Contract sprayers work small, steep or wet fields where a tractor can't go. A battery aircraft stands idle there while packs charge, often far from mains power. They need a petrol-electric hybrid spraying quadcopter that flies on after a quick refill of fuel and spray. We build 120 a year and sell them through dealers, who fit the propellers and packs and repair the aircraft with hand tools.

It travels in a pickup with its propellers off, and one person makes it ready in the field. It works in spray mist, fertiliser dust and summer heat, and lands on rough ground. One action, on the aircraft or at the remote control, must take all power off the rotors, even if the flight controller has failed.

It must take the 914 mm propellers that dealers stock (four M4 on a 31 mm circle, 15 mm spigot) and two six-cell packs in series.

| Need | Target or limit |
|---|---|
| Spray carried | 16 L |
| Spray rate | at least 4 L/min at 3 bar |
| Lift at full control | 200 N a rotor |
| Continuous electric supply | 6 kW, at no more than 50.4 V |
| Flying time on one filling of fuel | 45 min |
| Mass without propellers, packs, fuel and spray | 23.9 kg at most |
| Size for transport | 1,150 x 1,150 x 590 mm at most |
| Standing full | on a 15 degree slope |
| Landing full | 2 g |
| Air temperature | 0 to 40 °C |
| Works cost | 7,500 dollars, with 40,000 dollars for tools |

## Design

**What it has to lift**

1. The mass budget gives 23.9 + 1.1 (propellers) + 16 (spray) + 7.1 (fuel and packs) = 48.1 kg. With the aluminium chosen below, the empty aircraft comes to an estimated 27.5 kg, so I size for 51.7 kg, or 127 N a rotor in hover. The nose pair carries about 52%, or 132 N each. Full control at 200 N sets the arm loads.

**Where 16 L, an engine and petrol can go**

2. The spray tank lies on the frame, and a sump hangs through it to 120 mm below. The alternative is under the nose. On the fuel tank's plan, where 97 mm of height holds about 5.8 L, 16 L would stand 16 / 5.8 x 97 = 268 mm high. That leaves 22 mm under the frame, too little for petrol and packs. So those go under the nose, and the engine under the tail.

3. The engine is water-cooled. Its heads lie 596 mm from the nearest rotor axis, outside the 457 mm propeller radius, so an air-cooled engine would need its own fan. The radiators hang under the tail arms, 81 to 353 mm from the rotor axis and fully under its propeller. The tail arms are 95 mm longer than the nose arms, which makes room for them and moves the lift toward the engine. The closest rotors, the nose pair, stand 996 mm apart and leave 82 mm between propeller tips.

**A frame without laminate tooling**

4. Carbon plates and tubes would be lighter. The cost aim decides for aluminium: 2 mm 5052 plates cut by laser, 6061 tubes, and no laminate moulds. The mass target pays for it.

5. The plates stand 40 mm apart on two milled beams and four cast arm roots. A tail arm at full lift puts 200 N x 0.6 m = 120 N m on its root. Over 42 mm and two dowels, that is 1,430 N a dowel. A 5 mm dowel set flush would lose 0.8 mm of the plate's thickness to its chamfer, and the hole would see 1,430 / (5 x 1.2) = 238 MPa, above the sheet's yield of about 190. The four screws beside the dowels could carry part of it only by friction, and an arm mustn't hang on that. So the root dowels are 6 mm thick and stand proud by their chamfer: 1,430 / (6 x 2) = 119 MPa.

6. Dowel holes reamed separately wouldn't line up within the 0.02 mm of play. They are reamed through the screwed frame, so plates, beams and roots become a matched set.

**Arms that fold with their lines inside**

7. Open, the aircraft is about 1,180 x 1,220 mm, too big for the pickup limit. Arms that come off would break a hose and three leads at each joint. Arms that fold keep them whole. The tail arms fold by 138 degrees, then the nose arms by 122.

8. Each joint is a half lap in 7075, hinged on a 6 mm pin and wedged by a collar on an M48 x 1.5 thread. Eleven turns draw the collar back 16.5 mm, 2.5 mm clear of the lap. The 40 x 1.5 tube is weakest at its rivet holes: 200 N x 337.5 mm x 20 / 28,500 mm⁴ = 47 MPa. At the holes' edge it triples to 141 MPa, against a yield of about 240; fatigue is still to be worked out.

9. Power, signal and hose run through the hinge inside round-lipped liners. Two coiled turns in the tube give the slack for folding.

**Torque and power, axis by axis**

- Rotors: with an assumed torque of 0.057 x thrust x diameter, hover asks 6.6 N m, and 6.9 at the nose. A 96 x 22 mm stator at 23 kPa of gap shear gives 7.3 N m. Full control asks 10.4 N m against a peak of 11, within the 120 A controller. Both pass by only 6% on the assumed factor, so the propeller's torque must be measured before stators are ordered. The lower of two 6001 bearings takes the 200 N of lift, far below its static rating of about 2.4 kN.
- Crankshaft: 10 N m at 8,300 rpm is 8.7 kW, from a 9 kW engine. The generator gives 7 kW.
- Folds: moved by hand. Squeezed washers hold a folded arm with about 5 N m, still to be tested.
- Throttle: 1 N m of servo peak on a 14 mm lever is 71 N. The carburettor's return force is still to be measured.

**Legs on rough ground**

10. Two bent hoops of 18 x 2 tube and two rails put the feet 702 mm apart lengthwise and 560 across. At 2 g a nose foot takes about 303 N. With 235 mm of lever to its clamp, and no help from the rails, the hoop sees 71,200 / 363 = 196 MPa in bending, against about 240. With only two opposite feet down it is 392 MPa, so rough ground calls for a larger tube. Flat ties keep the spread of the legs off the fuel tank.

**Stopping the rotors**

11. Every source passes a fuse box. Plus reaches the motor bus only through a contactor. A switch in the tail wall and a relay in the receiver lie in the contactor's enable loop, so either cuts the rotors without the flight controller.

**Making 120 a year**

- Laser-cut sheet: plates, hood, cover, ties, gaskets. Bends keep a 2 mm inside radius in the 2 mm sheet.
- Rotational moulding in HDPE: both tanks, 3 mm walls. It needs cheaper moulds than blow moulding. Inserts go in hot afterwards, in blind bosses that open no hole into the tank.
- Investment casting in A356: 480 arm roots, square at the frame and round at the joint, with 3 mm walls.
- Turning and milling: sockets, collars, motor bases, bells and housings. Pocket corners of 3.2 mm or more take a 6 mm cutter; the beams' sharpest, of 1.6 mm, take a smaller one.
- Injection moulding in PA6-GF30: 960 skid shells, all from one tool.
- Printing in PA12: end walls, bulkhead, liners and phase grommets, which carry little load and so need no moulds.
- Bent tube: hoops and rails, with bends of 40 mm radius.
- Bought: engine set, stators, magnets, controllers, radiators, pumps, nozzles and all electronics but the distribution board.

**Cables and hoses**

- The distribution board lies between the plates under a gasketed cover. A bulkhead with rubber glands parts it from the drained plumbing bay.
- The pack plugs differ in size and sex, so a pack can't be plugged in reversed.
- The two long coolant hoses cross under the floor in clips, and hang free beyond them so that the tail arms can fold. They and the hose back to the engine wear braided sleeves.

**Assembly and service**

1. Screw roots and beams between the plates in a jig, ream the dowel holes, lift off the top plate and clear the swarf.
2. Drive in the lower dowels. Fit walls, spray pump, hoops, board and modules, then close the frame and drive in the upper dowels.
3. Hang the cradle, and lift the engine into it on four silicone rubber mounts.
4. Join the rails; add fuel tank, ties and cross bar.
5. Build the arms, draw the lines through from the open bay, then fit the power units.
6. Add radiators, nozzles and hoses.
7. Shut the bay, and screw on the spray tank from below.

A dealer reaches the board by pulling off the strainer's hose and taking out four tank screws and eight cover screws.

**Check against the brief**

- Spray carried, 16 L: estimated; to be filled and measured.
- Spray rate: 8 x 0.6 = 4.8 L/min at 3 bar by the nozzles' rating; to be tested through the hoses.
- Lift, 200 N a rotor: not shown, as the torque margin rests on an assumption; thrust to be tested.
- Supply: generator and rectifier are rated at 7 kW and 50 V; to be tested in summer heat. Hover at 51.7 kg takes an estimated 7.4 kW, so the packs help for about the first half minute of spraying.
- Flying time: to be tested. At an assumed 0.5 kg/kWh, 8.7 kW burns 4.3 kg an hour, about one tankful.
- Mass: missed, about 27.5 kg against 23.9. Aluminium is only part of the price: carbon plates, arm tubes and legs would save about 1.2 of their 2.9 kg. Will the buyer take 27.5 kg, or pay for carbon and a search for the other 2.4 kg?
- Transport size: met, about 830 x 870 x 580 mm folded.
- Slope: met against tipping. The centre of mass lies below 440 mm, so it tips beyond atan(280 / 440) = 32 degrees. The grip of the plastic feet on wet ground is to be tested.
- Landing at 2 g: to be tested; the hoop holds by calculation on four feet, but needs the larger tube for two.
- Heat: cooling at 40 °C to be tested.
- Rotor stop: provided on the aircraft and by radio; to be tested. A hand reaches the switch between propeller tips 189 mm apart, so it needs a safer place.
- Cost: not costed; to be priced before release. Aluminium, rotational moulding and printed walls serve it.
- Propellers and packs: met, with four M4 on 31 mm, a 15 mm spigot and a series link.
- Quick refill: to be timed. The fuel neck, about 140 mm from a hot silencer, needs a spill guard.
- Mist and dust: to be tested; the floor grommets still need sealing round their leads.
- One person: lifting 27.5 kg alone stays open with the mass.

Two more weak spots remain. A spare plate, beam or root must be reamed with its mates in the frame jig, which a dealer can't do with hand tools. The works supplies these spares as one reamed frame with its inner sockets, at a higher price, and the dealers' parts list offers them only so. The free coolant hoses need watching for chafe, since a burst one scalds; their braided sleeves are still to be tried in folding.

Next, get the buyer's answer on mass, which holds up release. If it is carbon, the plates, arm tubes and legs must be designed anew and the other 2.4 kg found; the model that follows has none of these savings.

design.py (build123d, millimetres) builds the pieces and their assembly, and ends with product, the parts list, where each made piece names the folder of its shop programs. Part 1 of 5:

FILE: design.py
"""Petrol-electric hybrid spraying quadcopter, 16 L, as delivered: propellers and batteries are not fitted."""

import math
from bisect import bisect
from functools import cache
from itertools import accumulate

from build123d import *


AL, AL_HARD, AL_SHEET = "aluminium 6061-T6", "aluminium 7075-T6", "aluminium 5052-H32"

# ---- Screws and holes
PITCH = {3: 0.5, 4: 0.7, 5: 0.8, 6: 1.0}
CLEAR = {3: 3.4, 4: 4.5, 5: 5.5, 6: 6.6}
RUN_OUT = 3  # pitches of drilled hole under a blind thread
POINT = 140  # drill point
UP, DOWN, EAST, WEST, NORTH, SOUTH = (0, 0, 1), (0, 0, -1), (1, 0, 0), (-1, 0, 0), (0, 1, 0), (0, -1, 0)
BOTH = (-1, 1)

# ---- Arms: s runs out along an arm from the corner of the frame, t across it toward its hinge
ARM_Z, ARM_ANGLE = 392, 47
NOSE_ROOT, TAIL_ROOT = (172, 142), (-171, 126)
NOSE_REACH, TAIL_REACH = 487, 582  # to the rotor axis
TUBE_D, TUBE_WALL, TUBE_START = 40, 1.5, 220
SPIGOT_D = TUBE_D - 0.06  # root and tube are skimmed where they enter their sockets

# ---- Frame
FRAME_H, PLATE_T, BEND_R = 40, 2, 2
FRAME_LOW, FRAME_HIGH = ARM_Z - FRAME_H / 2, ARM_Z + FRAME_H / 2
UNDERSIDE, TOPSIDE = FRAME_LOW - PLATE_T, FRAME_HIGH + PLATE_T
ROOT_W, ROOT_IN, ROOT_TAPER, ROOT_END, ROOT_END_D, ROOT_WALL, SPIGOT_END = 50, -34, 20, 131, 42, 3, 161
ROOT_HOLES = [(s, t * 19.5) for s in (-27, -8) for t in BOTH]
ROOT_THREAD, ROOT_BORE = 11, TUBE_D - 2 * ROOT_WALL
ROOT_DOWELS, ROOT_DOWEL, DOWEL_DRILL = [(-17.5, t * 18.5) for t in BOTH], (6, 12, 1.2), 14  # diameter, length and chamfer; they lead the arm's bending into the plates, and stand proud by their chamfer
WAIST = [(-106, 126), (97, 136)]  # the straight part of a side beam's outer face
BEAM_T, BEAM_FLANGE, BEAM_POCKET, BEAM_RIB, BEAM_CROSS = 12, 3.5, 10, 3, 108
BEAM_HOLES = [(-112, 121), (-125, 126), (111, 130), (122, 134)]
BEAM_THREAD = 9
BEAM_DOWELS, BEAM_DOWEL = [(-134, 130.5), (130, 142)], (5, 10, 0.8)  # they lead the frame's twist from the plates into the beams
BEAM_GAP = 0.3  # between a dowelled beam's ends and the cast roots
STEP_IN, STEP_R = 9, 5  # the top plate stands back from the beam's face; aluminium wants the step's corner round
STEP_RUN_OUT, STEP_BLEND = 26, 150  # beside the sump the step runs out without a notch
NOSE_LINE, TAIL_LINE = [(254, 110, 50), (288, 0, 150)], [(-252, 94, 45), (-277, 0, 150)]
WALL_T, WALL_BOSS, WALL_PILOT = 3, 8, 2.3
NOSE_BOSSES, TAIL_BOSSES = [(244, 107), (273, 28)], [(-240, 94), (-264, 24)]
TAB_X, TAB_W, TAB_Y, TAB_DROP, TAB_HOLE = 90, 16, 141, 22, 7  # tie-down eye on each side
MAIN_HATCH, TAIL_HATCH, SIDE_HATCH = (-50, 0), (-217, 0), (-100, 82)  # cable openings in the floor
LARGE_GROMMET, SMALL_GROMMET = (40, 32, 48, 2.2), (16, 11, 18.5, 2.5)  # hole, bore, flange and its thickness
SERVICE_WINDOWS = [(-82, 0, 116, 136), (178, 0, 44, 100)]  # in the top plate, over the board and the manifold
COVER_RIM, COVER_T, COVER_SCREW_RIM, GASKET_T, GASKET_SQUEEZE, CLINCH_HOLE = 12, 1, 6.5, 2, 0.6, 4.2  # the cover of the electronics bay
BULKHEAD_T, BULKHEAD_Y, BULKHEAD_FLANGE, GLAND_Y, GLAND_RIM, GLAND_T = 2, 118.8, (6, 1.2), 99, 2, 2  # at x = 0, between electronics and plumbing
GLAND_WAYS = {"upper": (6.5, 112.5, 395), "lower": (6.5, 112.5, 386), "hose": (6, 105, 403), "inner": (4, 103.5, 378), "middle": (2, 109.5, 378), "outer": (3, 114.5, 378)}  # diameter, y and z of each line
DRAIN_HOLES, DRAIN_HOLE = [(185, 0), (185, 80)], 12  # in the floor of the plumbing bay
PAD_SIZE, SIDE_PADS, END_PADS = (60, 12, 6), [(-125, 88), (-50, 88), (75, 110), (185, 70)], (-190, 238)

# ---- Fold joint
HINGE_S, HINGE_T, TAIL_FOLD, NOSE_FOLD = 170, 32.5, 138, 122  # the nose arms stop short of the folded tail arms
KNUCKLE_R, KNUCKLE_CUT, EAR_Z, SLOT_Z, LUG_Z, KNUCKLE_FLOOR, KNUCKLE_FOOT = 6.7, 2.8, 15, 10, 9.2, 25.1, 14
EAR_START, LUG_END, PIN_D, PIN_THREAD, BUSH_D, BUSH_L = 162, 178.5, 6, 9.5, 8, 6
FRICTION_WASHER = (6.2, 13, 1)  # one on each cheek of the lug, squeezed by a fifth: about 5 N m hold a folded arm
LINER_BORE, LINER_L, LINER_GAP = 24, 8, 0.5  # round-lipped rings keep leads and hose off the edges of the lap
SOCKET_D, SOCKET_TAIL_D, SOCKET_BORE, HUB_D = 46, 43, 36, 51
CONE_START, CONE_END, CONE_D = 180, 194, 49  # the collar wedges both halves of the lap
TONGUE_LEAD, MOUTH_LEAD = (1.5, 2), (1, 1.5)  # deep and long: the collar draws in an arm that stands 8 degrees ajar
LAND_D, LAND_END, O_RING, O_RING_S, O_RING_GROOVE = 48.8, 200, (45.5, 2), 196.9, 2.6  # greased and squeezed by an eighth, it brakes the collar and keeps spray from its thread
LAP_GAP, TIP_GAP, SLIT, SLIT_L = 0.05, 0.3, 2, 18
LOCK_THREAD, LOCK_PITCH, THREAD_START, THREAD_END, RELIEF_D = 48, 1.5, 203.5, 221, 45.6  # M48 x 1.5
COLLAR_D, COLLAR_L, COLLAR_THREAD_START, COLLAR_TURNS = 57, 38, 202.5, 11
FLUTES, FLUTE_D, FLUTE_DEPTH, COLLAR_BAND = 18, 8, 1.3, 5
RING_D, RING_L, RING_EAR, RING_EAR_Z, RING_SCREW_T, RING_SCREW_S = 48, 20, 32.5, 6, 28.3, (5, 15)
OUTER_RING = CONE_START + COLLAR_L + COLLAR_TURNS * LOCK_PITCH
OUTER_END = OUTER_RING + RING_L
INNER_RIVET, OUTER_RIVET = ROOT_END + RING_L / 2, OUTER_RING + RING_L / 2
RIVET_HOLE, ROOT_GRIP, TUBE_GRIP = 4.1, 7.1, 5.6  # root and tube are bonded, pinched, and riveted through each wall
CORNER_R = 3.2  # inside corners left by a 6 mm cutter

# ---- Motor mount: x outward from the rotor axis, z up from the tube's axis
MOUNT_IN, MOUNT_OUT, BOX_IN, BOX_W, BOX_LOW, BOX_HIGH = -48, 40, -80, 58, 22, 42
BOX_WALL, LID_SKIN = 2, 1.5
BOX_FLOOR = BOX_LOW + BOX_WALL
SPLIT, FLANGE_Z, FLANGE_W, WAIST_W = 0.5, 6, 62, 46
MOUNT_SCREWS = [(x, y * 26.5) for x in (-39, 0, 35) for y in BOTH]
MOTOR_SQUARE = 22
MOTOR_SCREWS = [(x * MOTOR_SQUARE, y * MOTOR_SQUARE) for x in BOTH for y in BOTH]
WINDOW = (14, 53)
LID_SCREWS, LID_THREAD, LID_SINK, LID_CHAMFER = [(x, y * 23) for x in (-74, -62) for y in BOTH], 8, (6.2, 2), 1
WAIST_HOLES, WAIST_HOLE = [(x * 8.5, 14) for x in BOTH], (3, 4)  # x and z; diameter and depth
LID_SEAT, LID_TOP, LID_RECESS_D, PILOT_D = 46, 48, 118, 34
LEAD_X, LEAD_HOLE, LEAD_HOLE_LOW, LEAD_PLUG_D, LEAD_PLUG_LOW = -MOTOR_SQUARE, 24, 13, 20, -8
PHASE_X, PHASE_TOP, PHASE_PLUG, PHASE_PINS, PHASE_D = -44, 51, (9, 23), (-7, 0, 7), 5  # the motor plugs into its controller as it is set on the lid
HOSE_X, HOSE_HOLE = 24, 9
CAP_R, CAP_PAD_Z, CAP_PAD_W, BALL_R = 24, -25, 28, 6.2
STALK_SCREWS = [(x * 10, y * 10) for x in BOTH for y in BOTH]
NOZZLE_PLATE, NOZZLE_PLATE_T = (-34, 40, 58), 3
NOZZLE_PLATE_HOLES = [(x, y * 24) for x in (-27, -12, 12, 27) for y in BOTH]
FOOT_TOP = CAP_PAD_Z - NOZZLE_PLATE_T
FOOT_FLANGE_D, FOOT_FLANGE_T, FOOT_D, FOOT_L, FOOT_SOCKET, FOOT_WAY, FOOT_WAY_D, FOOT_HOLLOW, INLET_Z = 36, 3, 22, 74, 16, 32, 8, (18, 35), 50
INLET_SEAT, INLET_SEAT_D = 9.8, 10
STALK_D, STALK_WALL, STALK_L, STALK_THREAD, STALK_PITCH = 14, 2, 126, 12, 1
NOZZLE_SEAL = (8, 13.8, 2)  # under the faced end of the stalk
NOZZLE_Z = FOOT_TOP - FOOT_L + FOOT_SOCKET - STALK_L + STALK_THREAD
NOZZLE_FORK, NOZZLE_SPLAY, NOZZLE_BRANCH = -54, 42, 23
LAMP_D, LAMP_FLANGE_D, LAMP_L, LAMP_SPIGOT, LAMP_BORE, LAMP_END = 38, 46, 24, 5, 31, 3

# ---- Motor, 100 rpm/V
MOTOR_D, MOTOR_TOP, CAN_LOW, CAN_HIGH, CAN_BORE = 104, 89, 57, 82, 100.8
STATOR_D, STATOR_LOW, STATOR_H, SLOTS, POLES, AIR_GAP = 96, 57.5, 22, 36, 42, 0.4
BASE_D, BASE_TOP, STATOR_SEAT_D, STATOR_BORE, PILOT_H = 76, 52, 64, 62, 2
BEARING_TUBE_D, SPIDER_LOW, SPIDER_TOP, SPIDER_RIM, SPIDER_SPOKE = 34, 56, 69.5, 2, 3  # the spoked hub that carries the stator
BASE_VENT, BASE_SPOKE = (38, 70), 12  # cooling air enters between these diameters; a spoke runs to each motor screw
SHAFT_D, BEARING_D, BEARING_W, BEARING_RING, BEARING_SHOULDER = 12, 28, 8, 17.1, 24  # 6001
BEARING_Z, BEARING_SEAT = (53, 71), BEARING_D - 0.02
HUB_TOP = BEARING_Z[1] + BEARING_W
BELL_T, BELL_RIM_BORE, BELL_SPIGOT, BELL_HUB_D, BELL_HUB_Z, BOSS_D, BELL_BORE = 2.5, 98, 79.5, 42, 81, 16, 13
VENTS, VENT_D, VENT_R, VENT_Z = 14, 20, 56, (83, 85.5)
PROP_PCD, PROP_SPIGOT_D, PROP_SPIGOT_H = 31, 15, 4  # propeller hub: 4 x M4 on 31
PROP_HOLES = [(PROP_PCD / 2 * math.cos(a), PROP_PCD / 2 * math.sin(a)) for a in (k * math.pi / 2 for k in range(4))]
PRESS, SHAFT_THREAD, RETAINER_T, PRELOAD_GAP = 0.03, 10, 2.5, 0.2

# ---- Radiators
RADIATOR_S, RADIATOR_L, RADIATOR_W, RADIATOR_H, RADIATOR_TOP = 229, 272, 120, 27, -32
FAN_PITCH, FAN_SPAN, BRACKET_W, BRACKET_EAR, BRACKET_FOOT_T = 105, 120, 8, 27, 5  # holes of two 120 mm fans
BRACKET_S = (260, 260 + FAN_SPAN)
RADIATOR_PORT_T, BARB_L = 38, 18
RADIATOR_TANKS, SPARE_FAN_S = (22, 11), (BRACKET_S[0] + FAN_PITCH, BRACKET_S[1] + FAN_PITCH)
BLEED_S, BLEED_THREAD = RADIATOR_S + RADIATOR_L - 6.5, 5  # in the return tank, under the tube

# ---- Landing gear
GEAR_D, GEAR_WALL = 18, 2
GEAR_BEND = 40  # the tightest that the tube bears
SKID_Y, SKID_Z, SKID_X = 280, 16, (-428, 274)
HOOP_X, HOOP_Y, HOOP_Z, HOOP_CLAMP_Y = 238, 78, 356, 45
RAIL_Y, RAIL_Z, RAIL_LEVEL, RAIL_RAMP = 244, 88, 34, 58
TAIL_HOOP = [(SKID_X[0], SKID_Y, SKID_Z), (-518, SKID_Y, SKID_Z), (-HOOP_X, HOOP_Y, HOOP_Z)]
NOSE_HOOP = [(SKID_X[1], SKID_Y, SKID_Z), (327, SKID_Y, SKID_Z), (328, 238, 306), (HOOP_X, HOOP_Y, HOOP_Z)]
RAIL = [(SKID_X[0], SKID_Y, SKID_Z), (SKID_X[0] + RAIL_LEVEL, SKID_Y, SKID_Z), (SKID_X[0] + RAIL_LEVEL + RAIL_RAMP, RAIL_Y, RAIL_Z)]
SLEEVE_L, SLEEVE_D, SLEEVE_GRIP, SLEEVE_MOUTH, SLEEVE_SCREWS = 42, 26, 26, 20.6, [(x * 7, y * 14.5) for x in BOTH for y in BOTH]
PEG_X, PEG_D, PEG_H, PEG_HOLE = 7, 3.8, 2.5, 4.2  # pegs in the sleeves key the ends of the tubes
CLAMP_W, CLAMP_SCREW, CLAMP_EAR, CLAMP_EAR_Z, CLAMP_WALL = 15, 16, 20, 5, 3
TANG_Z, TANG_T, TANG_L, TANG_BAR, TANG_TANK = -8, 6, 72, 28, 50
CROSS_X, CROSS_D, CROSS_L = -304, 16, 444
BAR_PLUG_D, BAR_PLUG_L = 11.8, 18  # keeps the screw from crushing the cross bar
FUEL_SADDLE_X = (76, 152)

# ---- Spray tank: rows of x, half width, bottom, top, fullness and height of the widest line
TANK_WALL, TANK_FLOOR = 3, TOPSIDE + PAD_SIZE[2]
TANK_ROWS = [(-293, 52, 450, 516, 2.8, 480), (-268, 74, 428, 520, 2.6, 470), (-235, 103, 404, 524, 2.3, 457), (-190, 118, 395, 529, 2.4, 450),
             (-130, 121, 395, 532, 2.4, 450), (-60, 121, 395, 533, 2.4, 450), (10, 121, 395, 532, 2.4, 450), (55, 130, 395, 529, 2.8, 453), (100, 149, 395, 526, 3.6, 458),
             (160, 159, 395, 523, 2.9, 452), (205, 143, 395, 517, 2.8, 449), (250, 114, 400, 502, 2.6, 448), (296, 82, 412, 487, 2.3, 449)]
TANK_ENDS = (12, 26)
HUMP_X, HUMP_SIZE = 80, (100, 56, 17)  # half length, half width, height
SUMP_X, SUMP_Y, SUMP_Z, SUMP_KEEL, SUMP_R, SUMP_GAP = (8, 142), 98, 280, 243, 20, 4
NECK_AT, NECK_LEAN, NECK_D, NECK_H, NECK_PITCH, NECK_MOUTH = (-157, 0, 525), 10, 90, 38, 4, 78
NECK_SEAT, FUEL_NECK_SEAT, NECK_SPIGOT_WALL = 12, 3, 2  # bosses that the necks are spin-welded to
FILLER_D, FILLER_H, FILLER_RIBS, FILLER_TOP, FILLER_DISH, SEAL_T, VENT_HOLE, VENT_Y = 100, 30, 28, 4.5, 1.5, 2, 12, -28
FILLER_PIP = (5, 0.5)  # the dimple in the middle of the cap
TANK_SCREWS = [(-12, -88), (-12, 88), (213, -20), (213, 20)]  # a straight driver reaches them from the ground
OUTLET_X, OUTLET_D = 45, 16  # behind the battery trays

# ---- Fuel tank
FUEL_LOW, FUEL_WAIST, FUEL_TOP = RAIL_Z + TANG_Z, 135, 177
FUEL_ROWS = [(FUEL_LOW, 38, 190, 202), (FUEL_WAIST, 12, 196, 214), (FUEL_TOP, 14, 194, 213)]  # z, from x, to x, half length
FUEL_CHAMFER, FUEL_R, FUEL_SHELF = (14, 28), 7, (73, -146, 146)
TRAY_X, TRAY_Y, TRAY_DEPTH, TRAY_GROOVES, TRAY_GROOVE = (86, 158), (8, 191), 7, (110, 134), (12, 2)  # a pack lies on each side of the middle rib
CHANNEL_W, CHANNEL_FLARE, CHANNEL_R, RIM_R = 19, 10, 3, 4.5  # two channels in each end, with a lug welded into the foot of each
CHANNEL_ROWS = [(FUEL_LOW - 1, 186), (110, 186), (FUEL_WAIST, 204), (FUEL_TOP + 1, 203)]  # z, and y of the channel's back
TANK_LUG_H, LUG_SLEEVE_D, LUG_HOLE = 10, 8, 7.9
FUEL_NECK_AT, FUEL_NECK_D, FUEL_NECK_H, FUEL_PITCH, FUEL_MOUTH = (40, -180), 36, 42, 3, 26
FUEL_CAP_D, FUEL_CAP_H, FUEL_CAP_TOP, FUEL_CAP_RIBS = 44, 20, 3, 18
STRAP_X, STRAP_Y, LOOP_SPAN = (40, 177), 104, 40
FUEL_TAP, BREATHER_AT, FUEL_TAP_D = (55, 30), (55, 60), 12
TAP_L, CLUNK_AT, CLUNK_D, CLUNK_L = 18, (110, -120), 12, 22  # the weighted pick-up follows the fuel on its limp hose
INSERTS = {4: (8, 9, 8), 5: (10, 11, 16)}  # diameter, depth of the blind boss, length; pressed in hot, as the rotational mould holds no inserts

# ---- Engine and cradle
ENGINE_X, ENGINE_Z = -141, 250
HOOD_L, HOOD_Y, HOOD_TOP, HOOD_EDGE, ARCH_R = 200, 110, 297, 141, 37
HOOD_LOW = ENGINE_Z - PLATE_T
HANGER_X, HANGER_W, HANGER_T, HANGER_LOW, HANGER_THREAD = 60, 18, 10, 257, 13
HANGER_BOLTS = [(x * 4.5, 0) for x in BOTH]  # through both plates and a post between them
HANGER_Y = HOOD_Y - PLATE_T - HANGER_T / 2
MOUNT_Z, ISOLATOR_D, ISOLATOR_H, ISOLATOR_STUD = 274, 25, 20, 18
HANGER_HOLES = [(x * 4.5, MOUNT_Z + z * 11) for x in BOTH for z in BOTH]
POST_X, POST_Y, DECK_T = 13, 126, 3
HOOD_NOTCH = (62, 44)  # clears the generator
RECTIFIER_X, RECTIFIER_SIZE, RECTIFIER_HOLES = -4, (110, 84, 32), [(x * 46, y * 33) for x in BOTH for y in BOTH]
PUMP_AT, PUMP_AXIS, PUMP_HOLES = (-346, -42), 27, [(x, y * 21) for x in (54, 88) for y in BOTH]
RESERVOIR_AT, RESERVOIR_HOLES = (-263, 40), [(0, -11), (0, 11)]
CRANKCASE_END, CARB_X, THROTTLE_Z, SERVO_Y, LEVER_R, THROTTLE, LEVER_FACE = -50, -20, -62, 40, 14, 75, -70
SERVO_PLATE_HOLES = [(-14, -31), (14, -31)]
SERVO_HOLES = [(SERVO_Y + y * 5, THROTTLE_Z + z) for y in BOTH for z in (14.65, -34.85)]  # standard servo
SERVO_WINDOW = (SERVO_Y, THROTTLE_Z - 10.1, 20.6, 41)
LINK_T, LINK_W, LINK_PIN = 5.8, 9, 4
SHIELD_T, SHIELD_Y, SHIELD_Z, SHIELD_L, SHIELD_TAB, SHIELD_BEND = 0.5, 57, (-101, -43), 34, 8, 1  # between the servo and the far silencer

SPRAY_PUMP_AT, SPRAY_PUMP_HOLES = (198, -86), [(x * 13, y * 13) for x in BOTH for y in BOTH]
METER_AT, METER_THREAD, METER_INLET = (226, -108), 12, (11, -16, -128)
MANIFOLD_AT, MANIFOLD_HOLES, MANIFOLD_PORTS = (157, 0), [(0, -11), (0, 11)], (15, 31)
CAMERA_AT, CAMERA_HOLES, LEAD_BOSS = (266, 0), [(0, -12), (0, 12)], 8
BOARD_X, BOARD_SIZE, BOARD_T, STANDOFF_H = -80, (124, 92), 2, 8
BOARD_Z = FRAME_LOW + STANDOFF_H
BOARD_HOLES = [(x * 57, y * 41) for x in BOTH for y in BOTH]
SOCKET_X, SOCKET_Y, SOCKET_PITCH, AUX_Y, AUX_PITCH, SUPPLY_R = 36, 24, 14, 35, 5, 9  # pins of the motor and auxiliary sockets, ring of supply pads
SOCKET_HOLE, SUPPLY_HOLE = 6.2, 7.6
STANDBY_R, STANDBY_HOLE = 12, 1.9  # the pad of the unswitched lead that feeds the power module
POWER_MODULE_AT, RECEIVER_AT, AUTOPILOT_AT = (-180, 0), (-198, 60), (-113, 0)
SWITCH_X, SWITCH_D, SWITCH_POLE, SWITCH_SEAT = -271, 6, 2.4, 18  # in the tail wall, reached from between the rotors
FUSE_AT, FUSE_SIZE, CONTACTOR_AT, CONTACTOR_SIZE, CASE_HOLES = (-50, -71), (60, 50, 22), (-50, 71), (60, 50, 30), [(-20, 0), (20, 0)]  # under the floor
HEADER_AT, HEADER_SIZE, HEADER_PORT = (0, 152), (80, 34, 40), (-31, -9)  # the coolant's filler and highest point, behind the far beam
ANTENNAS, ANTENNA_JACK, ANTENNA_L = [(-58, 161), (226, 108)], 6.35, 108  # SMA jacks; the whips hang under the frame
CLIP_AT, CLIP_SCREW = (-57, -66), 15  # holds the battery leads on the hood
HOSE_POSTS, HOSE_POST = [(-12, -40), (-12, 110)], (3.2, 6, 10)  # under the floor; each carries two clips that keep the long coolant hoses off engine and exhaust
HOSE_CLIP_D, HOSE_CLIP_W, HOSE_CLIP_T, HOSE_CLIP_REACH = 9.5, 10, 1, 10  # it squeezes the 10 mm hose
MAST_AT, MAST_D, MAST_H, MAST_THREAD = (-108, 152), 8, 122, 9
DRIVER_ALONG = 165  # the coolant pump's driver, tied this far up the far tail leg


# ---- Helpers
def outline(points, plane=Plane.XY):
    """A flat face through corners (x, y) or (x, y, radius)."""
    flat, ends = [Vector(p[0], p[1]) for p in points], []
    for k, p in enumerate(points):
        here = flat[k]
        if len(p) < 3 or not p[2]:
            ends.append((here, None, here))
            continue
        a, b = (flat[k - 1] - here).normalized(), (flat[(k + 1) % len(flat)] - here).normalized()
        half = math.acos(a.dot(b)) / 2
        ends.append((here + a * (p[2] / math.tan(half)), here + (a + b).normalized() * (p[2] / math.sin(half) - p[2]), here + b * (p[2] / math.tan(half))))
    edges = []
    for k, (start, middle, end) in enumerate(ends):
        if middle is not None:
            edges.append(Edge.make_three_point_arc(start, middle, end))
        if (ends[(k + 1) % len(ends)][0] - end).length > 1e-6:
            edges.append(Edge.make_line(end, ends[(k + 1) % len(ends)][0]))
    face = Face(Wire(edges))
    return plane * (face if face.normal_at().Z > 0 else -face)


def oblong(x, y, length, width, radius=0):
    return [(x + i * length / 2, y + j * width / 2, radius) for i, j in ((-1, -1), (1, -1), (1, 1), (-1, 1))]


def mirrored(half):
    """Corners with y >= 0, followed by their mirror images."""
    return half + [(p[0], -p[1], *p[2:]) for p in half[::-1] if p[1]]


def turned(points, axis=Axis.Z, mode=Mode.ADD):
    """Revolves a profile of (diameter, position[, radius]) about the x or z axis."""
    plane = Plane.XZ if axis == Axis.Z else Plane.YX
    revolve(outline([(p[0] / 2, *p[1:]) for p in points], plane), axis, mode=mode)


def slab(points, low, high, plane=Plane.XY, mode=Mode.ADD, draft=0):
    """Extrudes an outline between two heights over a plane."""
    extrude(outline(points, plane.offset(low)), amount=high - low, dir=plane.z_dir, taper=draft, mode=mode)


def block(xs, ys, zs, mode=Mode.ADD):
    add(Solid.make_box(abs(xs[1] - xs[0]), abs(ys[1] - ys[0]), abs(zs[1] - zs[0]), Plane((min(xs), min(ys), min(zs)))), mode=mode)


def rod(d, start, along, length, mode=Mode.ADD):
    add(Solid.make_cylinder(d / 2, length, Plane(start, z_dir=along)), mode=mode)


def drilled(d, spots, along, depth, blind=False):
    tip = depth + blind * d / 2 / math.tan(math.radians(POINT / 2))
    hole = Solid.revolve(outline([(0, 0), (d / 2, 0), (d / 2, depth), (0, tip)], Plane.XZ), 360, Axis.Z) if blind else Solid.make_cylinder(d / 2, depth)
    add([Plane(spot, z_dir=along) * hole for spot in spots], mode=Mode.SUBTRACT)


def tapped(d, spots, along, depth):
    """A blind thread, with the tap drill's run-out under it."""
    drilled(d, spots, along, depth)
    drilled(d - PITCH[d], spots, along, depth + RUN_OUT * PITCH[d], blind=True)


def at_z(spots, z):
    return [(p[0], p[1], z) for p in spots]


def with_ears(radius, ear, low, high, corner=CORNER_R, sides=BOTH, tip=1):
    """A circle about the origin with a bar from height low to high, reaching ear to the given sides; the corners between them are rounded."""
    shape = Face(Wire.make_circle(radius)) + outline([(-ear if -1 in sides else 0, low, tip * (-1 in sides)), (ear, low, tip), (ear, high, tip), (-ear if -1 in sides else 0, high, tip * (-1 in sides))])
    face = shape.faces()[0]
    return face.fillet_2d(corner, [v for v in face.vertices() if abs(math.hypot(v.X, v.Y) - radius) < 1e-4 and min(abs(v.Y - low), abs(v.Y - high)) < 1e-4 and abs(v.Y) > 1])


def polar(radius, count):
    return [(radius * math.cos(2 * math.pi * k / count), radius * math.sin(2 * math.pi * k / count)) for k in range(count)]


def spun(point, angle):
    c, s = math.cos(math.radians(angle)), math.sin(math.radians(angle))
    return point[0] * c - point[1] * s, point[0] * s + point[1] * c


def on_root(root, s, t):
    """Plan position of a point on an arm of the far side."""
    along, across = spun((s, t), ARM_ANGLE)
    return root[0] + math.copysign(1, root[0]) * along, root[1] + across


def both_sides(spots):
    return [(p[0], side * p[1]) for p in spots for side in BOTH]


# ---- Frame
BEAM_ANGLE = math.degrees(math.atan2(WAIST[1][1] - WAIST[0][1], WAIST[1][0] - WAIST[0][0]))
BEAM_L = math.dist(*WAIST)
TAIL_CORNER, NOSE_CORNER = on_root(TAIL_ROOT, 0, ROOT_W / 2), on_root(NOSE_ROOT, 0, ROOT_W / 2)
TAIL_CHEEK, NOSE_CHEEK = on_root(TAIL_ROOT, ROOT_TAPER, -ROOT_W / 2), on_root(NOSE_ROOT, ROOT_TAPER, -ROOT_W / 2)
ROOT_SCREWS = both_sides([on_root(root, s, t) for root in (NOSE_ROOT, TAIL_ROOT) for s, t in ROOT_HOLES])
FRAME_SCREWS = ROOT_SCREWS + both_sides(BEAM_HOLES)
DOWEL_HOLES = {ROOT_DOWEL[0] + 0.02: both_sides([on_root(root, s, t) for root in (NOSE_ROOT, TAIL_ROOT) for s, t in ROOT_DOWELS]), BEAM_DOWEL[0] + 0.02: both_sides(BEAM_DOWELS)}
WALL_SCREWS = both_sides(NOSE_BOSSES + TAIL_BOSSES)
HOOP_CLAMPS = [(x * HOOP_X, y * HOOP_CLAMP_Y) for x in BOTH for y in BOTH]
PILLARS = [(x + side * CLAMP_SCREW, y) for x, y in HOOP_CLAMPS for side in BOTH]
HANGERS = [(ENGINE_X + x * HANGER_X, y * HANGER_Y) for x in BOTH for y in BOTH]
HANGER_SCREWS = [(x + dx, y + dy) for x, y in HANGERS for dx, dy in HANGER_BOLTS]
BAY_X, BAY_L, BAY_W = SERVICE_WINDOWS[0][0], *SERVICE_WINDOWS[0][2:]
COVER_PLAN = oblong(BAY_X, 0, BAY_L + 2 * COVER_RIM, BAY_W + 2 * COVER_RIM, 5)
COVER_SCREWS = [(BAY_X + i * (BAY_L / 2 + COVER_SCREW_RIM), j * (BAY_W / 2 + COVER_SCREW_RIM)) for i in (-1, 0, 1) for j in (-1, 0, 1) if i or j]
SUMP_MIDDLE, SUMP_L = sum(SUMP_X) / 2, SUMP_X[1] - SUMP_X[0]
SUMP_OPENING = oblong(SUMP_MIDDLE, 0, SUMP_L + 2 * SUMP_GAP, 2 * (SUMP_Y + SUMP_GAP), SUMP_R + SUMP_GAP)


def shifted(spots, by):
    return [(by[0] + p[0], by[1] + p[1]) for p in spots]


def to_beam(point):
    return spun((point[0] - WAIST[0][0], point[1] - WAIST[0][1]), -BEAM_ANGLE)


def from_beam(x, y):
    return shifted([spun((x, y), BEAM_ANGLE)], WAIST[0])[0]


def waist_y(x):
    return WAIST[0][1] + (x - WAIST[0][0]) * math.tan(math.radians(BEAM_ANGLE))


def plate_outline(near, far):
    """The frame's plan, with the given corners along each waist, listed from the nose to the tail."""
    side = lambda waist: [NOSE_LINE[0], NOSE_CHEEK, NOSE_CORNER, *waist, TAIL_CORNER, TAIL_CHEEK, TAIL_LINE[0]]
    return [NOSE_LINE[1], *side(far), TAIL_LINE[1], *[(p[0], -p[1], *p[2:]) for p in side(near)[::-1]]]


TOP_WAIST = [(*from_beam(BEAM_L - STEP_RUN_OUT, -STEP_IN), STEP_BLEND), (*from_beam(0, -STEP_IN), STEP_R)]
MAST_LUG = [(MAST_AT[0] + 12, MAST_AT[1] + 11, 10), (MAST_AT[0] - 12, MAST_AT[1] + 11, 10), (MAST_AT[0] - 12, 131, 2)]
TOP_OUTLINE = plate_outline([*TOP_WAIST, WAIST[0]], [TOP_WAIST[0], (MAST_LUG[0][0], TOP_WAIST[1][1], STEP_R), *MAST_LUG])
TOP_HOLES = {CLEAR[4]: FRAME_SCREWS + PILLARS + HANGER_SCREWS, CLEAR[3]: WALL_SCREWS, CLEAR[6]: TANK_SCREWS, MAST_D + 0.3: [MAST_AT], CLINCH_HOLE: COVER_SCREWS, **DOWEL_HOLES}
TOP_WINDOWS = [SUMP_OPENING, *[oblong(*w, 12) for w in SERVICE_WINDOWS]]
TAB_ROOT = TAB_Y - PLATE_T - BEND_R
FLOOR_WAIST = [(WAIST[1][0] + 4, TAB_ROOT), (TAB_X - TAB_W / 2 - 6, TAB_ROOT), (TAB_X - TAB_W / 2 - 30, waist_y(TAB_X - TAB_W / 2 - 30)), WAIST[0]]
SHELF_X, SHELF_Y = (ANTENNAS[0][0] - 10, HEADER_AT[0] + 28), ANTENNAS[0][1] + 9
HEADER_SHELF = [(SHELF_X[1], waist_y(SHELF_X[1]), STEP_R), (SHELF_X[1], SHELF_Y, 8), (SHELF_X[0], SHELF_Y, 8), (SHELF_X[0], waist_y(SHELF_X[0]), 2)]
FLOOR_OUTLINE = plate_outline(FLOOR_WAIST, [*FLOOR_WAIST[:-1], *HEADER_SHELF, (MAST_LUG[0][0], waist_y(MAST_LUG[0][0]), 2), *MAST_LUG])
CASE_SCREWS, HEADER_SCREWS = shifted(CASE_HOLES, FUSE_AT) + shifted(CASE_HOLES, CONTACTOR_AT), shifted(CASE_HOLES, HEADER_AT)
FLOOR_HOLES = {CLEAR[4]: FRAME_SCREWS + PILLARS + [MAST_AT] + shifted(SPRAY_PUMP_HOLES, SPRAY_PUMP_AT) + shifted(MANIFOLD_HOLES, MANIFOLD_AT) + CASE_SCREWS + HEADER_SCREWS + HANGER_SCREWS,
               CLEAR[3]: WALL_SCREWS + shifted(CAMERA_HOLES, CAMERA_AT) + shifted(BOARD_HOLES, (BOARD_X, 0)), CLEAR[6]: TANK_SCREWS + ANTENNAS, **DOWEL_HOLES,
               METER_THREAD + 0.5: [METER_AT], DRAIN_HOLE: DRAIN_HOLES + shifted([HEADER_PORT], HEADER_AT), LEAD_BOSS + 0.5: [SPRAY_PUMP_AT, CAMERA_AT],
               LARGE_GROMMET[0]: [MAIN_HATCH], SMALL_GROMMET[0]: [TAIL_HATCH, SIDE_HATCH], CLINCH_HOLE: HOSE_POSTS}


def make_top_plate():
    with BuildPart() as plate:
        slab(TOP_OUTLINE, 0, PLATE_T)
        for window in TOP_WINDOWS:
            slab(window, 0, PLATE_T, mode=Mode.SUBTRACT)
        for d, spots in TOP_HOLES.items():
            drilled(d, at_z(spots, 0), UP, PLATE_T)
    return plate.part


def make_bottom_plate():
    with BuildPart() as plate:
        slab(FLOOR_OUTLINE, 0, PLATE_T)
        for side in BOTH:
            eye_z = PLATE_T - TAB_DROP + TAB_W / 2
            section = [(TAB_ROOT, 0), (TAB_Y - PLATE_T, 0, BEND_R), (TAB_Y - PLATE_T, eye_z), (TAB_Y, eye_z), (TAB_Y, PLATE_T, BEND_R + PLATE_T), (TAB_ROOT, PLATE_T)]
            slab([(side * p[0], *p[1:]) for p in section], TAB_X - TAB_W / 2, TAB_X + TAB_W / 2, Plane.YZ)
            rod(TAB_W, (TAB_X, side * TAB_Y, eye_z), (0, -side, 0), PLATE_T)
            drilled(TAB_HOLE, [(TAB_X, side * TAB_Y, eye_z)], (0, -side, 0), PLATE_T)
        slab(SUMP_OPENING, 0, PLATE_T, mode=Mode.SUBTRACT)
        for d, spots in FLOOR_HOLES.items():
            drilled(d, at_z(spots, 0), UP, PLATE_T)
    return plate.part


def beam_pockets():
    """The four pockets that leave two crossed ribs in a side beam, in x and z."""
    middle, high, run = BEAM_L / 2, FRAME_H / 2 - BEAM_FLANGE, BEAM_CROSS / 2
    slope = high / run
    dz = BEAM_RIB / 2 * math.hypot(1, slope)
    dx = dz / slope
    ends = [[(middle + i * dx, 0, 1.6), (middle + i * (run + dx), high, CORNER_R), (middle + i * (middle - 4), high, CORNER_R), (middle + i * (middle - 4), -high, CORNER_R), (middle + i * (run + dx), -high, CORNER_R)] for i in BOTH]
    return ends + [[(middle, i * dz, CORNER_R), (middle + run - dx, i * high, 1.6), (middle - run + dx, i * high, 1.6)] for i in BOTH]


def make_side_beam():
    tail, nose = (lambda s, t=BEAM_GAP: to_beam(on_root(TAIL_ROOT, s, ROOT_W / 2 + t))), (lambda s, t=BEAM_GAP: to_beam(on_root(NOSE_ROOT, s, ROOT_W / 2 + t)))
    with BuildPart() as beam:
        slab([tail(-2.5), tail(-2.5, 1.2), (0, 0, 10), (BEAM_L, 0, 10), nose(-2.5, 1.2), nose(-2.5), nose(ROOT_IN), (nose(ROOT_IN)[0] - 14, -BEAM_T), (tail(ROOT_IN)[0] + 6, -BEAM_T), tail(ROOT_IN)], -FRAME_H / 2, FRAME_H / 2)
        for pocket in beam_pockets():
            slab(pocket, -1, BEAM_POCKET, Plane.XZ, Mode.SUBTRACT)
        for side in BOTH:
            tapped(4, at_z(map(to_beam, BEAM_HOLES), side * FRAME_H / 2), (0, 0, -side), BEAM_THREAD)
        drilled(BEAM_DOWEL[0] - 0.02, at_z(map(to_beam, BEAM_DOWELS), FRAME_H / 2), DOWN, FRAME_H)
    return beam.part


def end_wall(root, cheek, line, bosses):
    with BuildPart() as wall:
        skin = outline(mirrored([line[1], line[0], cheek, (0, cheek[1])]))
        extrude(skin, amount=FRAME_H, dir=UP)
        extrude(Face(skin.outer_wire().offset_2d(-WALL_T)), amount=FRAME_H, dir=UP, mode=Mode.SUBTRACT)
        slab(mirrored([on_root(root, -60, -ROOT_W / 2 - 0.3), on_root(root, 60, -ROOT_W / 2 - 0.3), (root[0] * 2, cheek[1] + 50)]), 0, FRAME_H, mode=Mode.INTERSECT)
        for spot in at_z(both_sides(bosses), 0):
            rod(WALL_BOSS + 2, spot, UP, FRAME_H)
        extrude(skin, amount=FRAME_H, dir=UP, mode=Mode.INTERSECT)
        drilled(WALL_PILOT, at_z(both_sides(bosses), 0), UP, FRAME_H)
    return wall.part


def make_nose_wall():
    return end_wall(NOSE_ROOT, NOSE_CHEEK, NOSE_LINE, NOSE_BOSSES)


def make_tail_wall():
    plain, middle = end_wall(TAIL_ROOT, TAIL_CHEEK, TAIL_LINE, TAIL_BOSSES), FRAME_H / 2
    with BuildPart() as wall:
        add(plain)
        drilled(SWITCH_SEAT, [(SWITCH_X, 0, middle)], WEST, WALL_T)
        drilled(SWITCH_SEAT, [(SWITCH_X + PLATE_T, 0, middle)], EAST, WALL_T)
        drilled(SWITCH_D + 0.4, [(SWITCH_X, 0, middle)], EAST, WALL_T)
    return wall.part


def make_bay_cover():
    with BuildPart() as cover:
        slab(COVER_PLAN, 0, COVER_T)
        drilled(CLEAR[3], at_z(COVER_SCREWS, 0), UP, COVER_T)
    return cover.part


def make_bay_gasket():
    with BuildPart() as gasket:
        slab(COVER_PLAN, 0, GASKET_T)
        slab(TOP_WINDOWS[1], 0, GASKET_T, mode=Mode.SUBTRACT)
        drilled(CLEAR[3], at_z(COVER_SCREWS, 0), UP, GASKET_T)
    return gasket.part


def make_bulkhead():
    """Bedded in sealant against plates and beams."""
    (reach, lip), top = BULKHEAD_FLANGE, FRAME_H
    with BuildPart() as wall:
        slab([(0, 0), (0, top), (-reach, top), (-reach, top - lip), (-BULKHEAD_T, top - lip), (-BULKHEAD_T, lip), (-reach, lip), (-reach, 0)], -BULKHEAD_Y, BULKHEAD_Y, Plane.XZ)
        for side in BOTH:
            block((-BULKHEAD_T, 0), (side * (GLAND_Y + GLAND_RIM), side * (BULKHEAD_Y - GLAND_RIM)), (GLAND_RIM + lip, top - GLAND_RIM - lip), Mode.SUBTRACT)
    return wall.part


def make_bulkhead_gland():
    """A rubber membrane that closes round each line."""
    with BuildPart() as gland:
        block((GLAND_Y, BULKHEAD_Y), (0, FRAME_H), (0, GLAND_T))
        for d, y, z in GLAND_WAYS.values():
            drilled(d, [(y, z - FRAME_LOW, 0)], UP, GLAND_T)
    return gland.part


def make_tank_pad():
    with BuildPart() as pad:
        slab(oblong(0, 0, *PAD_SIZE[:2], 5), 0, PAD_SIZE[2])
    return pad.part


def root_outside(spigot=SPIGOT_D):
    """Square at the frame, round at the joint."""
    corners = [(y * ROOT_W / 2, z * FRAME_H / 2) for y, z in ((1, 1), (-1, 1), (-1, -1), (1, -1))]
    square = Wire.make_polygon([(ROOT_TAPER, *p) for p in corners])
    circle = Wire([Edge.make_circle(ROOT_END_D / 2, Plane.YZ.offset(ROOT_END), 45 + 90 * k, 135 + 90 * k) for k in range(4)])
    with BuildPart() as root:
        slab(corners, ROOT_IN, ROOT_TAPER, Plane.YZ)
        add(Solid.make_loft([square, circle], ruled=True))
        rod(spigot, (ROOT_END, 0, 0), EAST, SPIGOT_END - ROOT_END)
    return root.part


def root_room(past=0):
    wide = oblong(0, 0, ROOT_W - 2 * ROOT_WALL, FRAME_H - 2 * ROOT_WALL, 13)
    narrow = oblong(0, 0, ROOT_BORE, ROOT_BORE, ROOT_BORE / 2 - 0.5)
    with BuildPart() as room:
        slab(wide, ROOT_IN - past, ROOT_TAPER, Plane.YZ)
        loft([outline(wide, Plane.YZ.offset(ROOT_TAPER)), outline(narrow, Plane.YZ.offset(ROOT_END))], ruled=True)
        slab(narrow, ROOT_END, SPIGOT_END + past, Plane.YZ)
    return room.part


def make_arm_root():
    outside, room = root_outside(), root_room()
    with BuildPart() as root:
        add(outside)
        add(room, mode=Mode.SUBTRACT)
        for side in BOTH:
            tapped(4, at_z(ROOT_HOLES, side * FRAME_H / 2), (0, 0, -side), ROOT_THREAD)
            drilled(ROOT_DOWEL[0] - 0.02, at_z(ROOT_DOWELS, side * FRAME_H / 2), (0, 0, -side), DOWEL_DRILL, blind=True)
        drilled(RIVET_HOLE, [(INNER_RIVET, 0, TUBE_D)], DOWN, 2 * TUBE_D)
    return root.part


# ---- Fold joint
def about_pin(points):
    return [(HINGE_S + p[0], HINGE_T + p[1], *p[2:]) for p in points]


STOP = KNUCKLE_FLOOR - HINGE_T
EAR_PLAN = about_pin([(EAR_START - HINGE_S, -KNUCKLE_FOOT), (EAR_START - HINGE_S, KNUCKLE_R, KNUCKLE_R), (KNUCKLE_R, KNUCKLE_R, KNUCKLE_R), (KNUCKLE_R, -KNUCKLE_CUT), (KNUCKLE_CUT, -KNUCKLE_R), (0, -KNUCKLE_R), (0, -KNUCKLE_FOOT)])
INNER_OUTSIDE = [(SOCKET_TAIL_D - 1, ROOT_END), (SOCKET_TAIL_D, ROOT_END + 0.5), (SOCKET_TAIL_D, ROOT_END + RING_L), (SOCKET_D, ROOT_END + RING_L), (SOCKET_D, EAR_START)]
TAPER = (HUB_D - CONE_D) / (CONE_END - CONE_START)
INNER_NOSE = [(CONE_D - 2 * TONGUE_LEAD[0], CONE_END), (CONE_D + TAPER * TONGUE_LEAD[1], CONE_END - TONGUE_LEAD[1]), (HUB_D, CONE_START)]

INNER_BORE = [(TUBE_D + 0.8, ROOT_END), (TUBE_D, ROOT_END + 0.4), (TUBE_D, SPIGOT_END + 0.5), (SOCKET_BORE, SPIGOT_END + 0.5), (SOCKET_BORE, CONE_END)]
GROOVE = (O_RING_S + O_RING_GROOVE / 2, O_RING_S - O_RING_GROOVE / 2)
OUTER_OUTSIDE = [(SOCKET_TAIL_D - 1, OUTER_END), (SOCKET_TAIL_D, OUTER_END - 0.5), (SOCKET_TAIL_D, OUTER_RING), (SOCKET_D, OUTER_RING), (SOCKET_D, THREAD_END + 1), (LOCK_THREAD, THREAD_END),
                 (LOCK_THREAD, THREAD_START), (RELIEF_D, THREAD_START), (RELIEF_D, LAND_END), (LAND_D, LAND_END), (LAND_D, GROOVE[0]), (O_RING[0], GROOVE[0]), (O_RING[0], GROOVE[1]), (LAND_D, GROOVE[1]),
                 (LAND_D, CONE_END + (CONE_D - LAND_D) / TAPER), (HUB_D, CONE_START)]
OUTER_BORE = [(TUBE_D + 0.8, OUTER_END), (TUBE_D, OUTER_END - 0.4), (TUBE_D, TUBE_START), (SOCKET_BORE, TUBE_START), (SOCKET_BORE, HINGE_S)]


def lug_plan(fold):
    """The outer socket's lug, whose heel lands between the ears when the arm is folded."""
    heel = [spun(p, -fold) for p in ((-6.5, STOP), (-7.5, -3))]
    flank = heel[0][1] - (heel[0][0] + KNUCKLE_R) * math.tan(math.radians(180 - fold))
    return about_pin([(0, -KNUCKLE_FOOT), (0, -KNUCKLE_R), (-KNUCKLE_CUT, -KNUCKLE_R), (-KNUCKLE_R, -KNUCKLE_CUT), (-KNUCKLE_R, flank, 6), *heel, (LUG_END - HINGE_S, 3), (LUG_END - HINGE_S, -KNUCKLE_FOOT)])


def knuckle(plan, start, end):
    """The hub with its hinge block, from start to end along the arm."""
    section = with_ears(HUB_D / 2, HINGE_T + 10, -EAR_Z, EAR_Z, sides=(1,), tip=0)
    with BuildPart() as hub:
        extrude(Plane.YZ.offset(min(start, plan[3][0] - 8)) * section, amount=30, dir=EAST)
        slab(plan, -HUB_D, HUB_D, mode=Mode.INTERSECT)
        rod(HUB_D, (start, 0, 0), EAST, end - start)
    return hub.part


def make_inner_socket():
    hub = knuckle(EAR_PLAN, EAR_START, HINGE_S)
    with BuildPart() as socket:
        turned([*INNER_OUTSIDE, (HUB_D, EAR_START), *INNER_NOSE[::-1], *INNER_BORE[::-1]], Axis.X)
        block((HINGE_S, CONE_END), (-LAP_GAP, HUB_D), (-HUB_D, HUB_D), Mode.SUBTRACT)
        add(hub)
        rod(SOCKET_BORE, (EAR_START, 0, 0), EAST, CONE_END - EAR_START, Mode.SUBTRACT)
        block((EAR_START, CONE_START), (KNUCKLE_FLOOR, HUB_D), (-SLOT_Z, SLOT_Z), Mode.SUBTRACT)
        drilled(PIN_D + 0.02, [(HINGE_S, HINGE_T, EAR_Z)], DOWN, 2 * EAR_Z)
        drilled(RIVET_HOLE, [(INNER_RIVET, 0, TUBE_D)], DOWN, 2 * TUBE_D)
        slab(oblong(ROOT_END, 0, 2 * SLIT_L, SLIT, SLIT / 2), -SOCKET_D, 0, Plane.XZ, Mode.SUBTRACT)
    return socket.part


def outer_socket(fold):
    hub = knuckle(lug_plan(fold), HINGE_S, LUG_END)
    with BuildPart() as socket:
        turned([*OUTER_OUTSIDE, (HUB_D, HINGE_S), *OUTER_BORE[::-1]], Axis.X)
        add(hub)
        rod(SOCKET_BORE, (HINGE_S, 0, 0), EAST, CONE_END - HINGE_S, Mode.SUBTRACT)
        block((HINGE_S, CONE_END + TIP_GAP), (-HUB_D, LAP_GAP), (-HUB_D, HUB_D), Mode.SUBTRACT)
        for side in BOTH:
            block((EAR_START, CONE_START), (KNUCKLE_FLOOR, HUB_D), (side * LUG_Z, side * HUB_D), Mode.SUBTRACT)
        drilled(BUSH_D, [(HINGE_S, HINGE_T, EAR_Z)], DOWN, 2 * EAR_Z)
        drilled(RIVET_HOLE, [(OUTER_RIVET, 0, TUBE_D)], DOWN, 2 * TUBE_D)
        slab(oblong(OUTER_END, 0, 2 * SLIT_L, SLIT, SLIT / 2), -SOCKET_D, 0, Plane.XZ, Mode.SUBTRACT)
    return socket.part


def make_outer_socket():
    return outer_socket(TAIL_FOLD)


def make_nose_outer_socket():
    return outer_socket(NOSE_FOLD)


def make_fold_liner():
    d, lip = SOCKET_BORE - 0.1, LINER_L / 2 - 0.5
    with BuildPart() as liner:
        turned([(d, 0.5), (d, LINER_L - 0.5), (d - 1, LINER_L), (LINER_BORE, LINER_L, lip), (LINER_BORE, 0, lip), (d - 1, 0)])
    return liner.part


COLLAR_OUTSIDE = [(COLLAR_D - 1.6, 0), (COLLAR_D, 0.8), (COLLAR_D, COLLAR_L - 1.5), (COLLAR_D - 3, COLLAR_L)]
COLLAR_BORE = [(HUB_D + 2 * MOUTH_LEAD[0], 0), (HUB_D - TAPER * MOUTH_LEAD[1], MOUTH_LEAD[1]), (CONE_D, CONE_END - CONE_START), (CONE_D, COLLAR_THREAD_START - CONE_START), (LOCK_THREAD, COLLAR_THREAD_START - CONE_START), (LOCK_THREAD, COLLAR_L)]
FLUTE_R = COLLAR_D / 2 + FLUTE_D / 2 - FLUTE_DEPTH


def make_lock_collar():
    with BuildPart() as collar:
        turned([*COLLAR_OUTSIDE, *COLLAR_BORE[::-1]])
        drilled(FLUTE_D, at_z(polar(FLUTE_R, FLUTES), COLLAR_BAND), UP, COLLAR_L)
    return collar.part


def make_clamp_ring():  # a piece apart from its socket, so that the collar goes on
    with BuildPart() as ring:
        extrude(Plane.YZ * with_ears(RING_D / 2, RING_EAR, -RING_EAR_Z, RING_EAR_Z, sides=(1,)), amount=RING_L, dir=EAST)
        rod(SOCKET_TAIL_D + 0.04, (0, 0, 0), EAST, RING_L, Mode.SUBTRACT)
        block((0, RING_L), (0, RING_EAR), (-SLIT / 2, SLIT / 2), Mode.SUBTRACT)
        drilled(CLEAR[3], [(s, RING_SCREW_T, RING_EAR_Z) for s in RING_SCREW_S], DOWN, 2 * RING_EAR_Z)
        drilled(RIVET_HOLE, [(RING_L / 2, 0, TUBE_D)], DOWN, 2 * TUBE_D)
    return ring.part


TUBE_BORE = TUBE_D - 2 * TUBE_WALL
TUBE_SEAT = [(SPIGOT_D - 0.8, TUBE_START), (SPIGOT_D, TUBE_START + 0.4), (SPIGOT_D, OUTER_END + 0.5), (TUBE_D, OUTER_END + 0.5)]


def tube_holes(reach):
    """Diameter, entry, way and depth of the holes for the rivets, the plug and the hose."""
    return [(RIVET_HOLE, (OUTER_RIVET, 0, TUBE_D / 2), DOWN, TUBE_D), (LEAD_HOLE, (reach + LEAD_X, 0, TUBE_D / 2), DOWN, 8), (HOSE_HOLE, (reach + HOSE_X, 0, -TUBE_D / 2), UP, 8)]


def arm_tube(reach):
    with BuildPart() as tube:
        turned([(TUBE_BORE, TUBE_START), *TUBE_SEAT, (TUBE_D, reach + MOUNT_OUT), (TUBE_BORE, reach + MOUNT_OUT)], Axis.X)
        for d, spot, along, depth in tube_holes(reach):
            drilled(d, [spot], along, depth)
    return tube.part


def make_nose_tube():
    return arm_tube(NOSE_REACH)


def make_tail_tube():
    return arm_tube(TAIL_REACH)


# ---- Motor mount
BOX_PLAN = oblong((BOX_IN + MOUNT_OUT) / 2, 0, MOUNT_OUT - BOX_IN, BOX_W, 4)
BOX_SIDE = BOX_W / 2 - BOX_WALL
BOX_BOSS = [(28.5, BOX_SIDE, 4.2), (28.5, 18, 2), (15.5, 18, 2), (15.5, BOX_SIDE, 4.2)]  # round a motor screw
BOX_POCKET = mirrored([(MOUNT_OUT - BOX_WALL, BOX_SIDE, 4.2), *BOX_BOSS, *[(-x, y, r) for x, y, r in BOX_BOSS[::-1]], (-57, BOX_SIDE, 4.2), (-57, 19, 2), (BOX_IN + BOX_WALL, 19, 4.2)])
PHASE_SLOT = oblong(PHASE_X, 0, PHASE_PLUG[0] + 1, PHASE_PLUG[1] + 1, CORNER_R)


def make_controller_housing():
    with BuildPart() as housing:
        block((MOUNT_IN, MOUNT_OUT), (-FLANGE_W / 2, FLANGE_W / 2), (SPLIT, FLANGE_Z))
        block((MOUNT_IN, MOUNT_OUT), (-WAIST_W / 2, WAIST_W / 2), (FLANGE_Z, BOX_LOW))
        for x in BOTH:
            slab(oblong(x * MOTOR_SQUARE, 0, *WINDOW, CORNER_R), 0, BOX_LOW, mode=Mode.SUBTRACT)
        rod(TUBE_D, (MOUNT_IN, 0, 0), EAST, MOUNT_OUT - MOUNT_IN, Mode.SUBTRACT)
        slab([(*p[:2], p[2] * (p[0] < 0)) for p in BOX_PLAN], BOX_LOW, BOX_HIGH)
        slab(BOX_POCKET, BOX_FLOOR, BOX_HIGH, mode=Mode.SUBTRACT)
        drilled(LEAD_HOLE, [(LEAD_X, 0, BOX_FLOOR)], DOWN, BOX_FLOOR - LEAD_HOLE_LOW)
        drilled(CLEAR[4], at_z(MOTOR_SCREWS, BOX_LOW), UP, BOX_HIGH - BOX_LOW)
        drilled(4, at_z(MOUNT_SCREWS, SPLIT), UP, FLANGE_Z - SPLIT)
        tapped(3, at_z(LID_SCREWS, BOX_HIGH), DOWN, LID_THREAD)
        for side in BOTH:
            drilled(WAIST_HOLE[0], [(x, side * WAIST_W / 2, z) for x, z in WAIST_HOLES], (0, -side, 0), WAIST_HOLE[1], blind=True)
    return housing.part


def make_controller_lid():
    with BuildPart() as lid:
        slab([(*p[:2], p[2] * (p[0] < 0)) for p in BOX_PLAN], BOX_HIGH, LID_TOP)
        chamfer(lid.faces().sort_by(Axis.Z)[-1].edges(), LID_CHAMFER)
        rod(LID_RECESS_D, (0, 0, LID_SEAT), UP, LID_TOP - LID_SEAT, Mode.SUBTRACT)
        slab(BOX_POCKET, BOX_HIGH, LID_SEAT - LID_SKIN, mode=Mode.SUBTRACT)
        drilled(PILOT_D + 0.1, [(0, 0, LID_SEAT)], DOWN, LID_SEAT - BOX_HIGH)
        slab(PHASE_SLOT, BOX_HIGH, LID_SEAT, mode=Mode.SUBTRACT)
        drilled(CLEAR[4], at_z(MOTOR_SCREWS, LID_SEAT), DOWN, LID_SEAT - BOX_HIGH)
        drilled(CLEAR[3], at_z(LID_SCREWS, LID_TOP), DOWN, LID_TOP - BOX_HIGH)
        drilled(LID_SINK[0], at_z(LID_SCREWS, LID_TOP), DOWN, LID_SINK[1])
    return lid.part


def make_phase_grommet():
    """Carries the motor's plug on the rim of its base, and covers the slot in the lid."""
    with BuildPart() as part:
        slab(mirrored([(PHASE_X + 12, 14, 2), (PHASE_X - 7, 14, 2), (PHASE_X - 7, 8), (PHASE_X - 14, 8, 2)]), LID_SEAT, PHASE_TOP + 2)
        rod(BASE_D + 0.2, (0, 0, LID_SEAT), UP, BASE_TOP - LID_SEAT, Mode.SUBTRACT)
        slab(oblong(PHASE_X, 0, PHASE_PLUG[0] + 0.3, PHASE_PLUG[1] + 0.3, 3), LID_SEAT, PHASE_TOP, mode=Mode.SUBTRACT)
        drilled(PHASE_D + 0.4, [(PHASE_X, y, PHASE_TOP) for y in PHASE_PINS], UP, 2)
    return part.part


def cap_section():
    """The mount cap across the tube, before its seat is cut."""
    round_part = with_ears(CAP_R, FLANGE_W / 2, -FLANGE_Z, -SPLIT, BALL_R, tip=0) & outline(oblong(0, -SPLIT - 20, 80, 40))
    side = math.sqrt(CAP_R ** 2 - (CAP_R * 0.6) ** 2)
    pad = outline([(-side, -CAP_R * 0.6), (-CAP_PAD_W / 2 + 3, CAP_PAD_Z), (CAP_PAD_W / 2 - 3, CAP_PAD_Z), (side, -CAP_R * 0.6)])
    return (round_part + pad).faces()[0]


def make_mount_cap():
    with BuildPart() as cap:
        extrude(Plane.YZ.offset(MOUNT_IN) * cap_section(), amount=MOUNT_OUT - MOUNT_IN, dir=EAST)
        rod(TUBE_D, (MOUNT_IN, 0, 0), EAST, MOUNT_OUT - MOUNT_IN, Mode.SUBTRACT)
        drilled(CLEAR[4], at_z(MOUNT_SCREWS, 0), DOWN, 2 * FLANGE_Z)
        drilled(8, at_z(MOUNT_SCREWS, -FLANGE_Z), DOWN, CAP_R)
        drilled(3, at_z(STALK_SCREWS, CAP_PAD_Z), UP, 12)
        drilled(HOSE_HOLE, [(HOSE_X, 0, CAP_PAD_Z)], UP, 12)
    return cap.part


NOZZLE_PLATE_PLAN = oblong(sum(NOZZLE_PLATE[:2]) / 2, 0, NOZZLE_PLATE[1] - NOZZLE_PLATE[0], NOZZLE_PLATE[2], 4)
NOZZLE_PLATE_DRILLS = {CLEAR[3]: STALK_SCREWS + NOZZLE_PLATE_HOLES, 10: [(HOSE_X, 0)], 14: [(0, 0)]}


def make_nozzle_plate():
    with BuildPart() as plate:
        slab(NOZZLE_PLATE_PLAN, 0, NOZZLE_PLATE_T)
        for d, spots in NOZZLE_PLATE_DRILLS.items():
            drilled(d, at_z(spots, 0), UP, NOZZLE_PLATE_T)
    return plate.part


FOOT_OUTSIDE = [(FOOT_D - 4, -FOOT_L), (FOOT_D, -FOOT_L + 8), (FOOT_D, -FOOT_FLANGE_T), (FOOT_FLANGE_D, -FOOT_FLANGE_T), (FOOT_FLANGE_D, 0)]


def make_stalk_foot():
    with BuildPart() as foot:
        turned([(0, -FOOT_L), *FOOT_OUTSIDE, (0, 0)])
        drilled(STALK_D + 0.1, [(0, 0, -FOOT_L)], UP, FOOT_SOCKET)
        drilled(FOOT_WAY_D, [(0, 0, -FOOT_L)], UP, FOOT_WAY, blind=True)
        drilled(FOOT_HOLLOW[0], [(0, 0, 0)], DOWN, FOOT_HOLLOW[1], blind=True)
        drilled(CLEAR[3], at_z(STALK_SCREWS, 0), DOWN, FOOT_FLANGE_T)
        drilled(INLET_SEAT_D, [(INLET_SEAT, 0, -INLET_Z)], EAST, FOOT_D)
        drilled(5, [(INLET_SEAT, 0, -INLET_Z)], WEST, INLET_SEAT - 1)
    return foot.part


def make_stalk_tube():
    with BuildPart() as tube:
        rod(STALK_D, (0, 0, 0), DOWN, STALK_L)
        drilled(STALK_D - 2 * STALK_WALL, [(0, 0, 0)], DOWN, STALK_L)
    return tube.part


def make_nozzle_seal():
    return ring(*NOZZLE_SEAL)


LAMP_PLUG_D = TUBE_BORE - 0.4
LAMP_OUTSIDE = [(LAMP_D - 8, LAMP_L), (LAMP_D - 2, LAMP_L - 3), (LAMP_D, 5), (LAMP_FLANGE_D, 5), (LAMP_FLANGE_D, 0), (LAMP_PLUG_D, 0), (LAMP_PLUG_D, -LAMP_SPIGOT + 0.5), (LAMP_PLUG_D - 1, -LAMP_SPIGOT)]
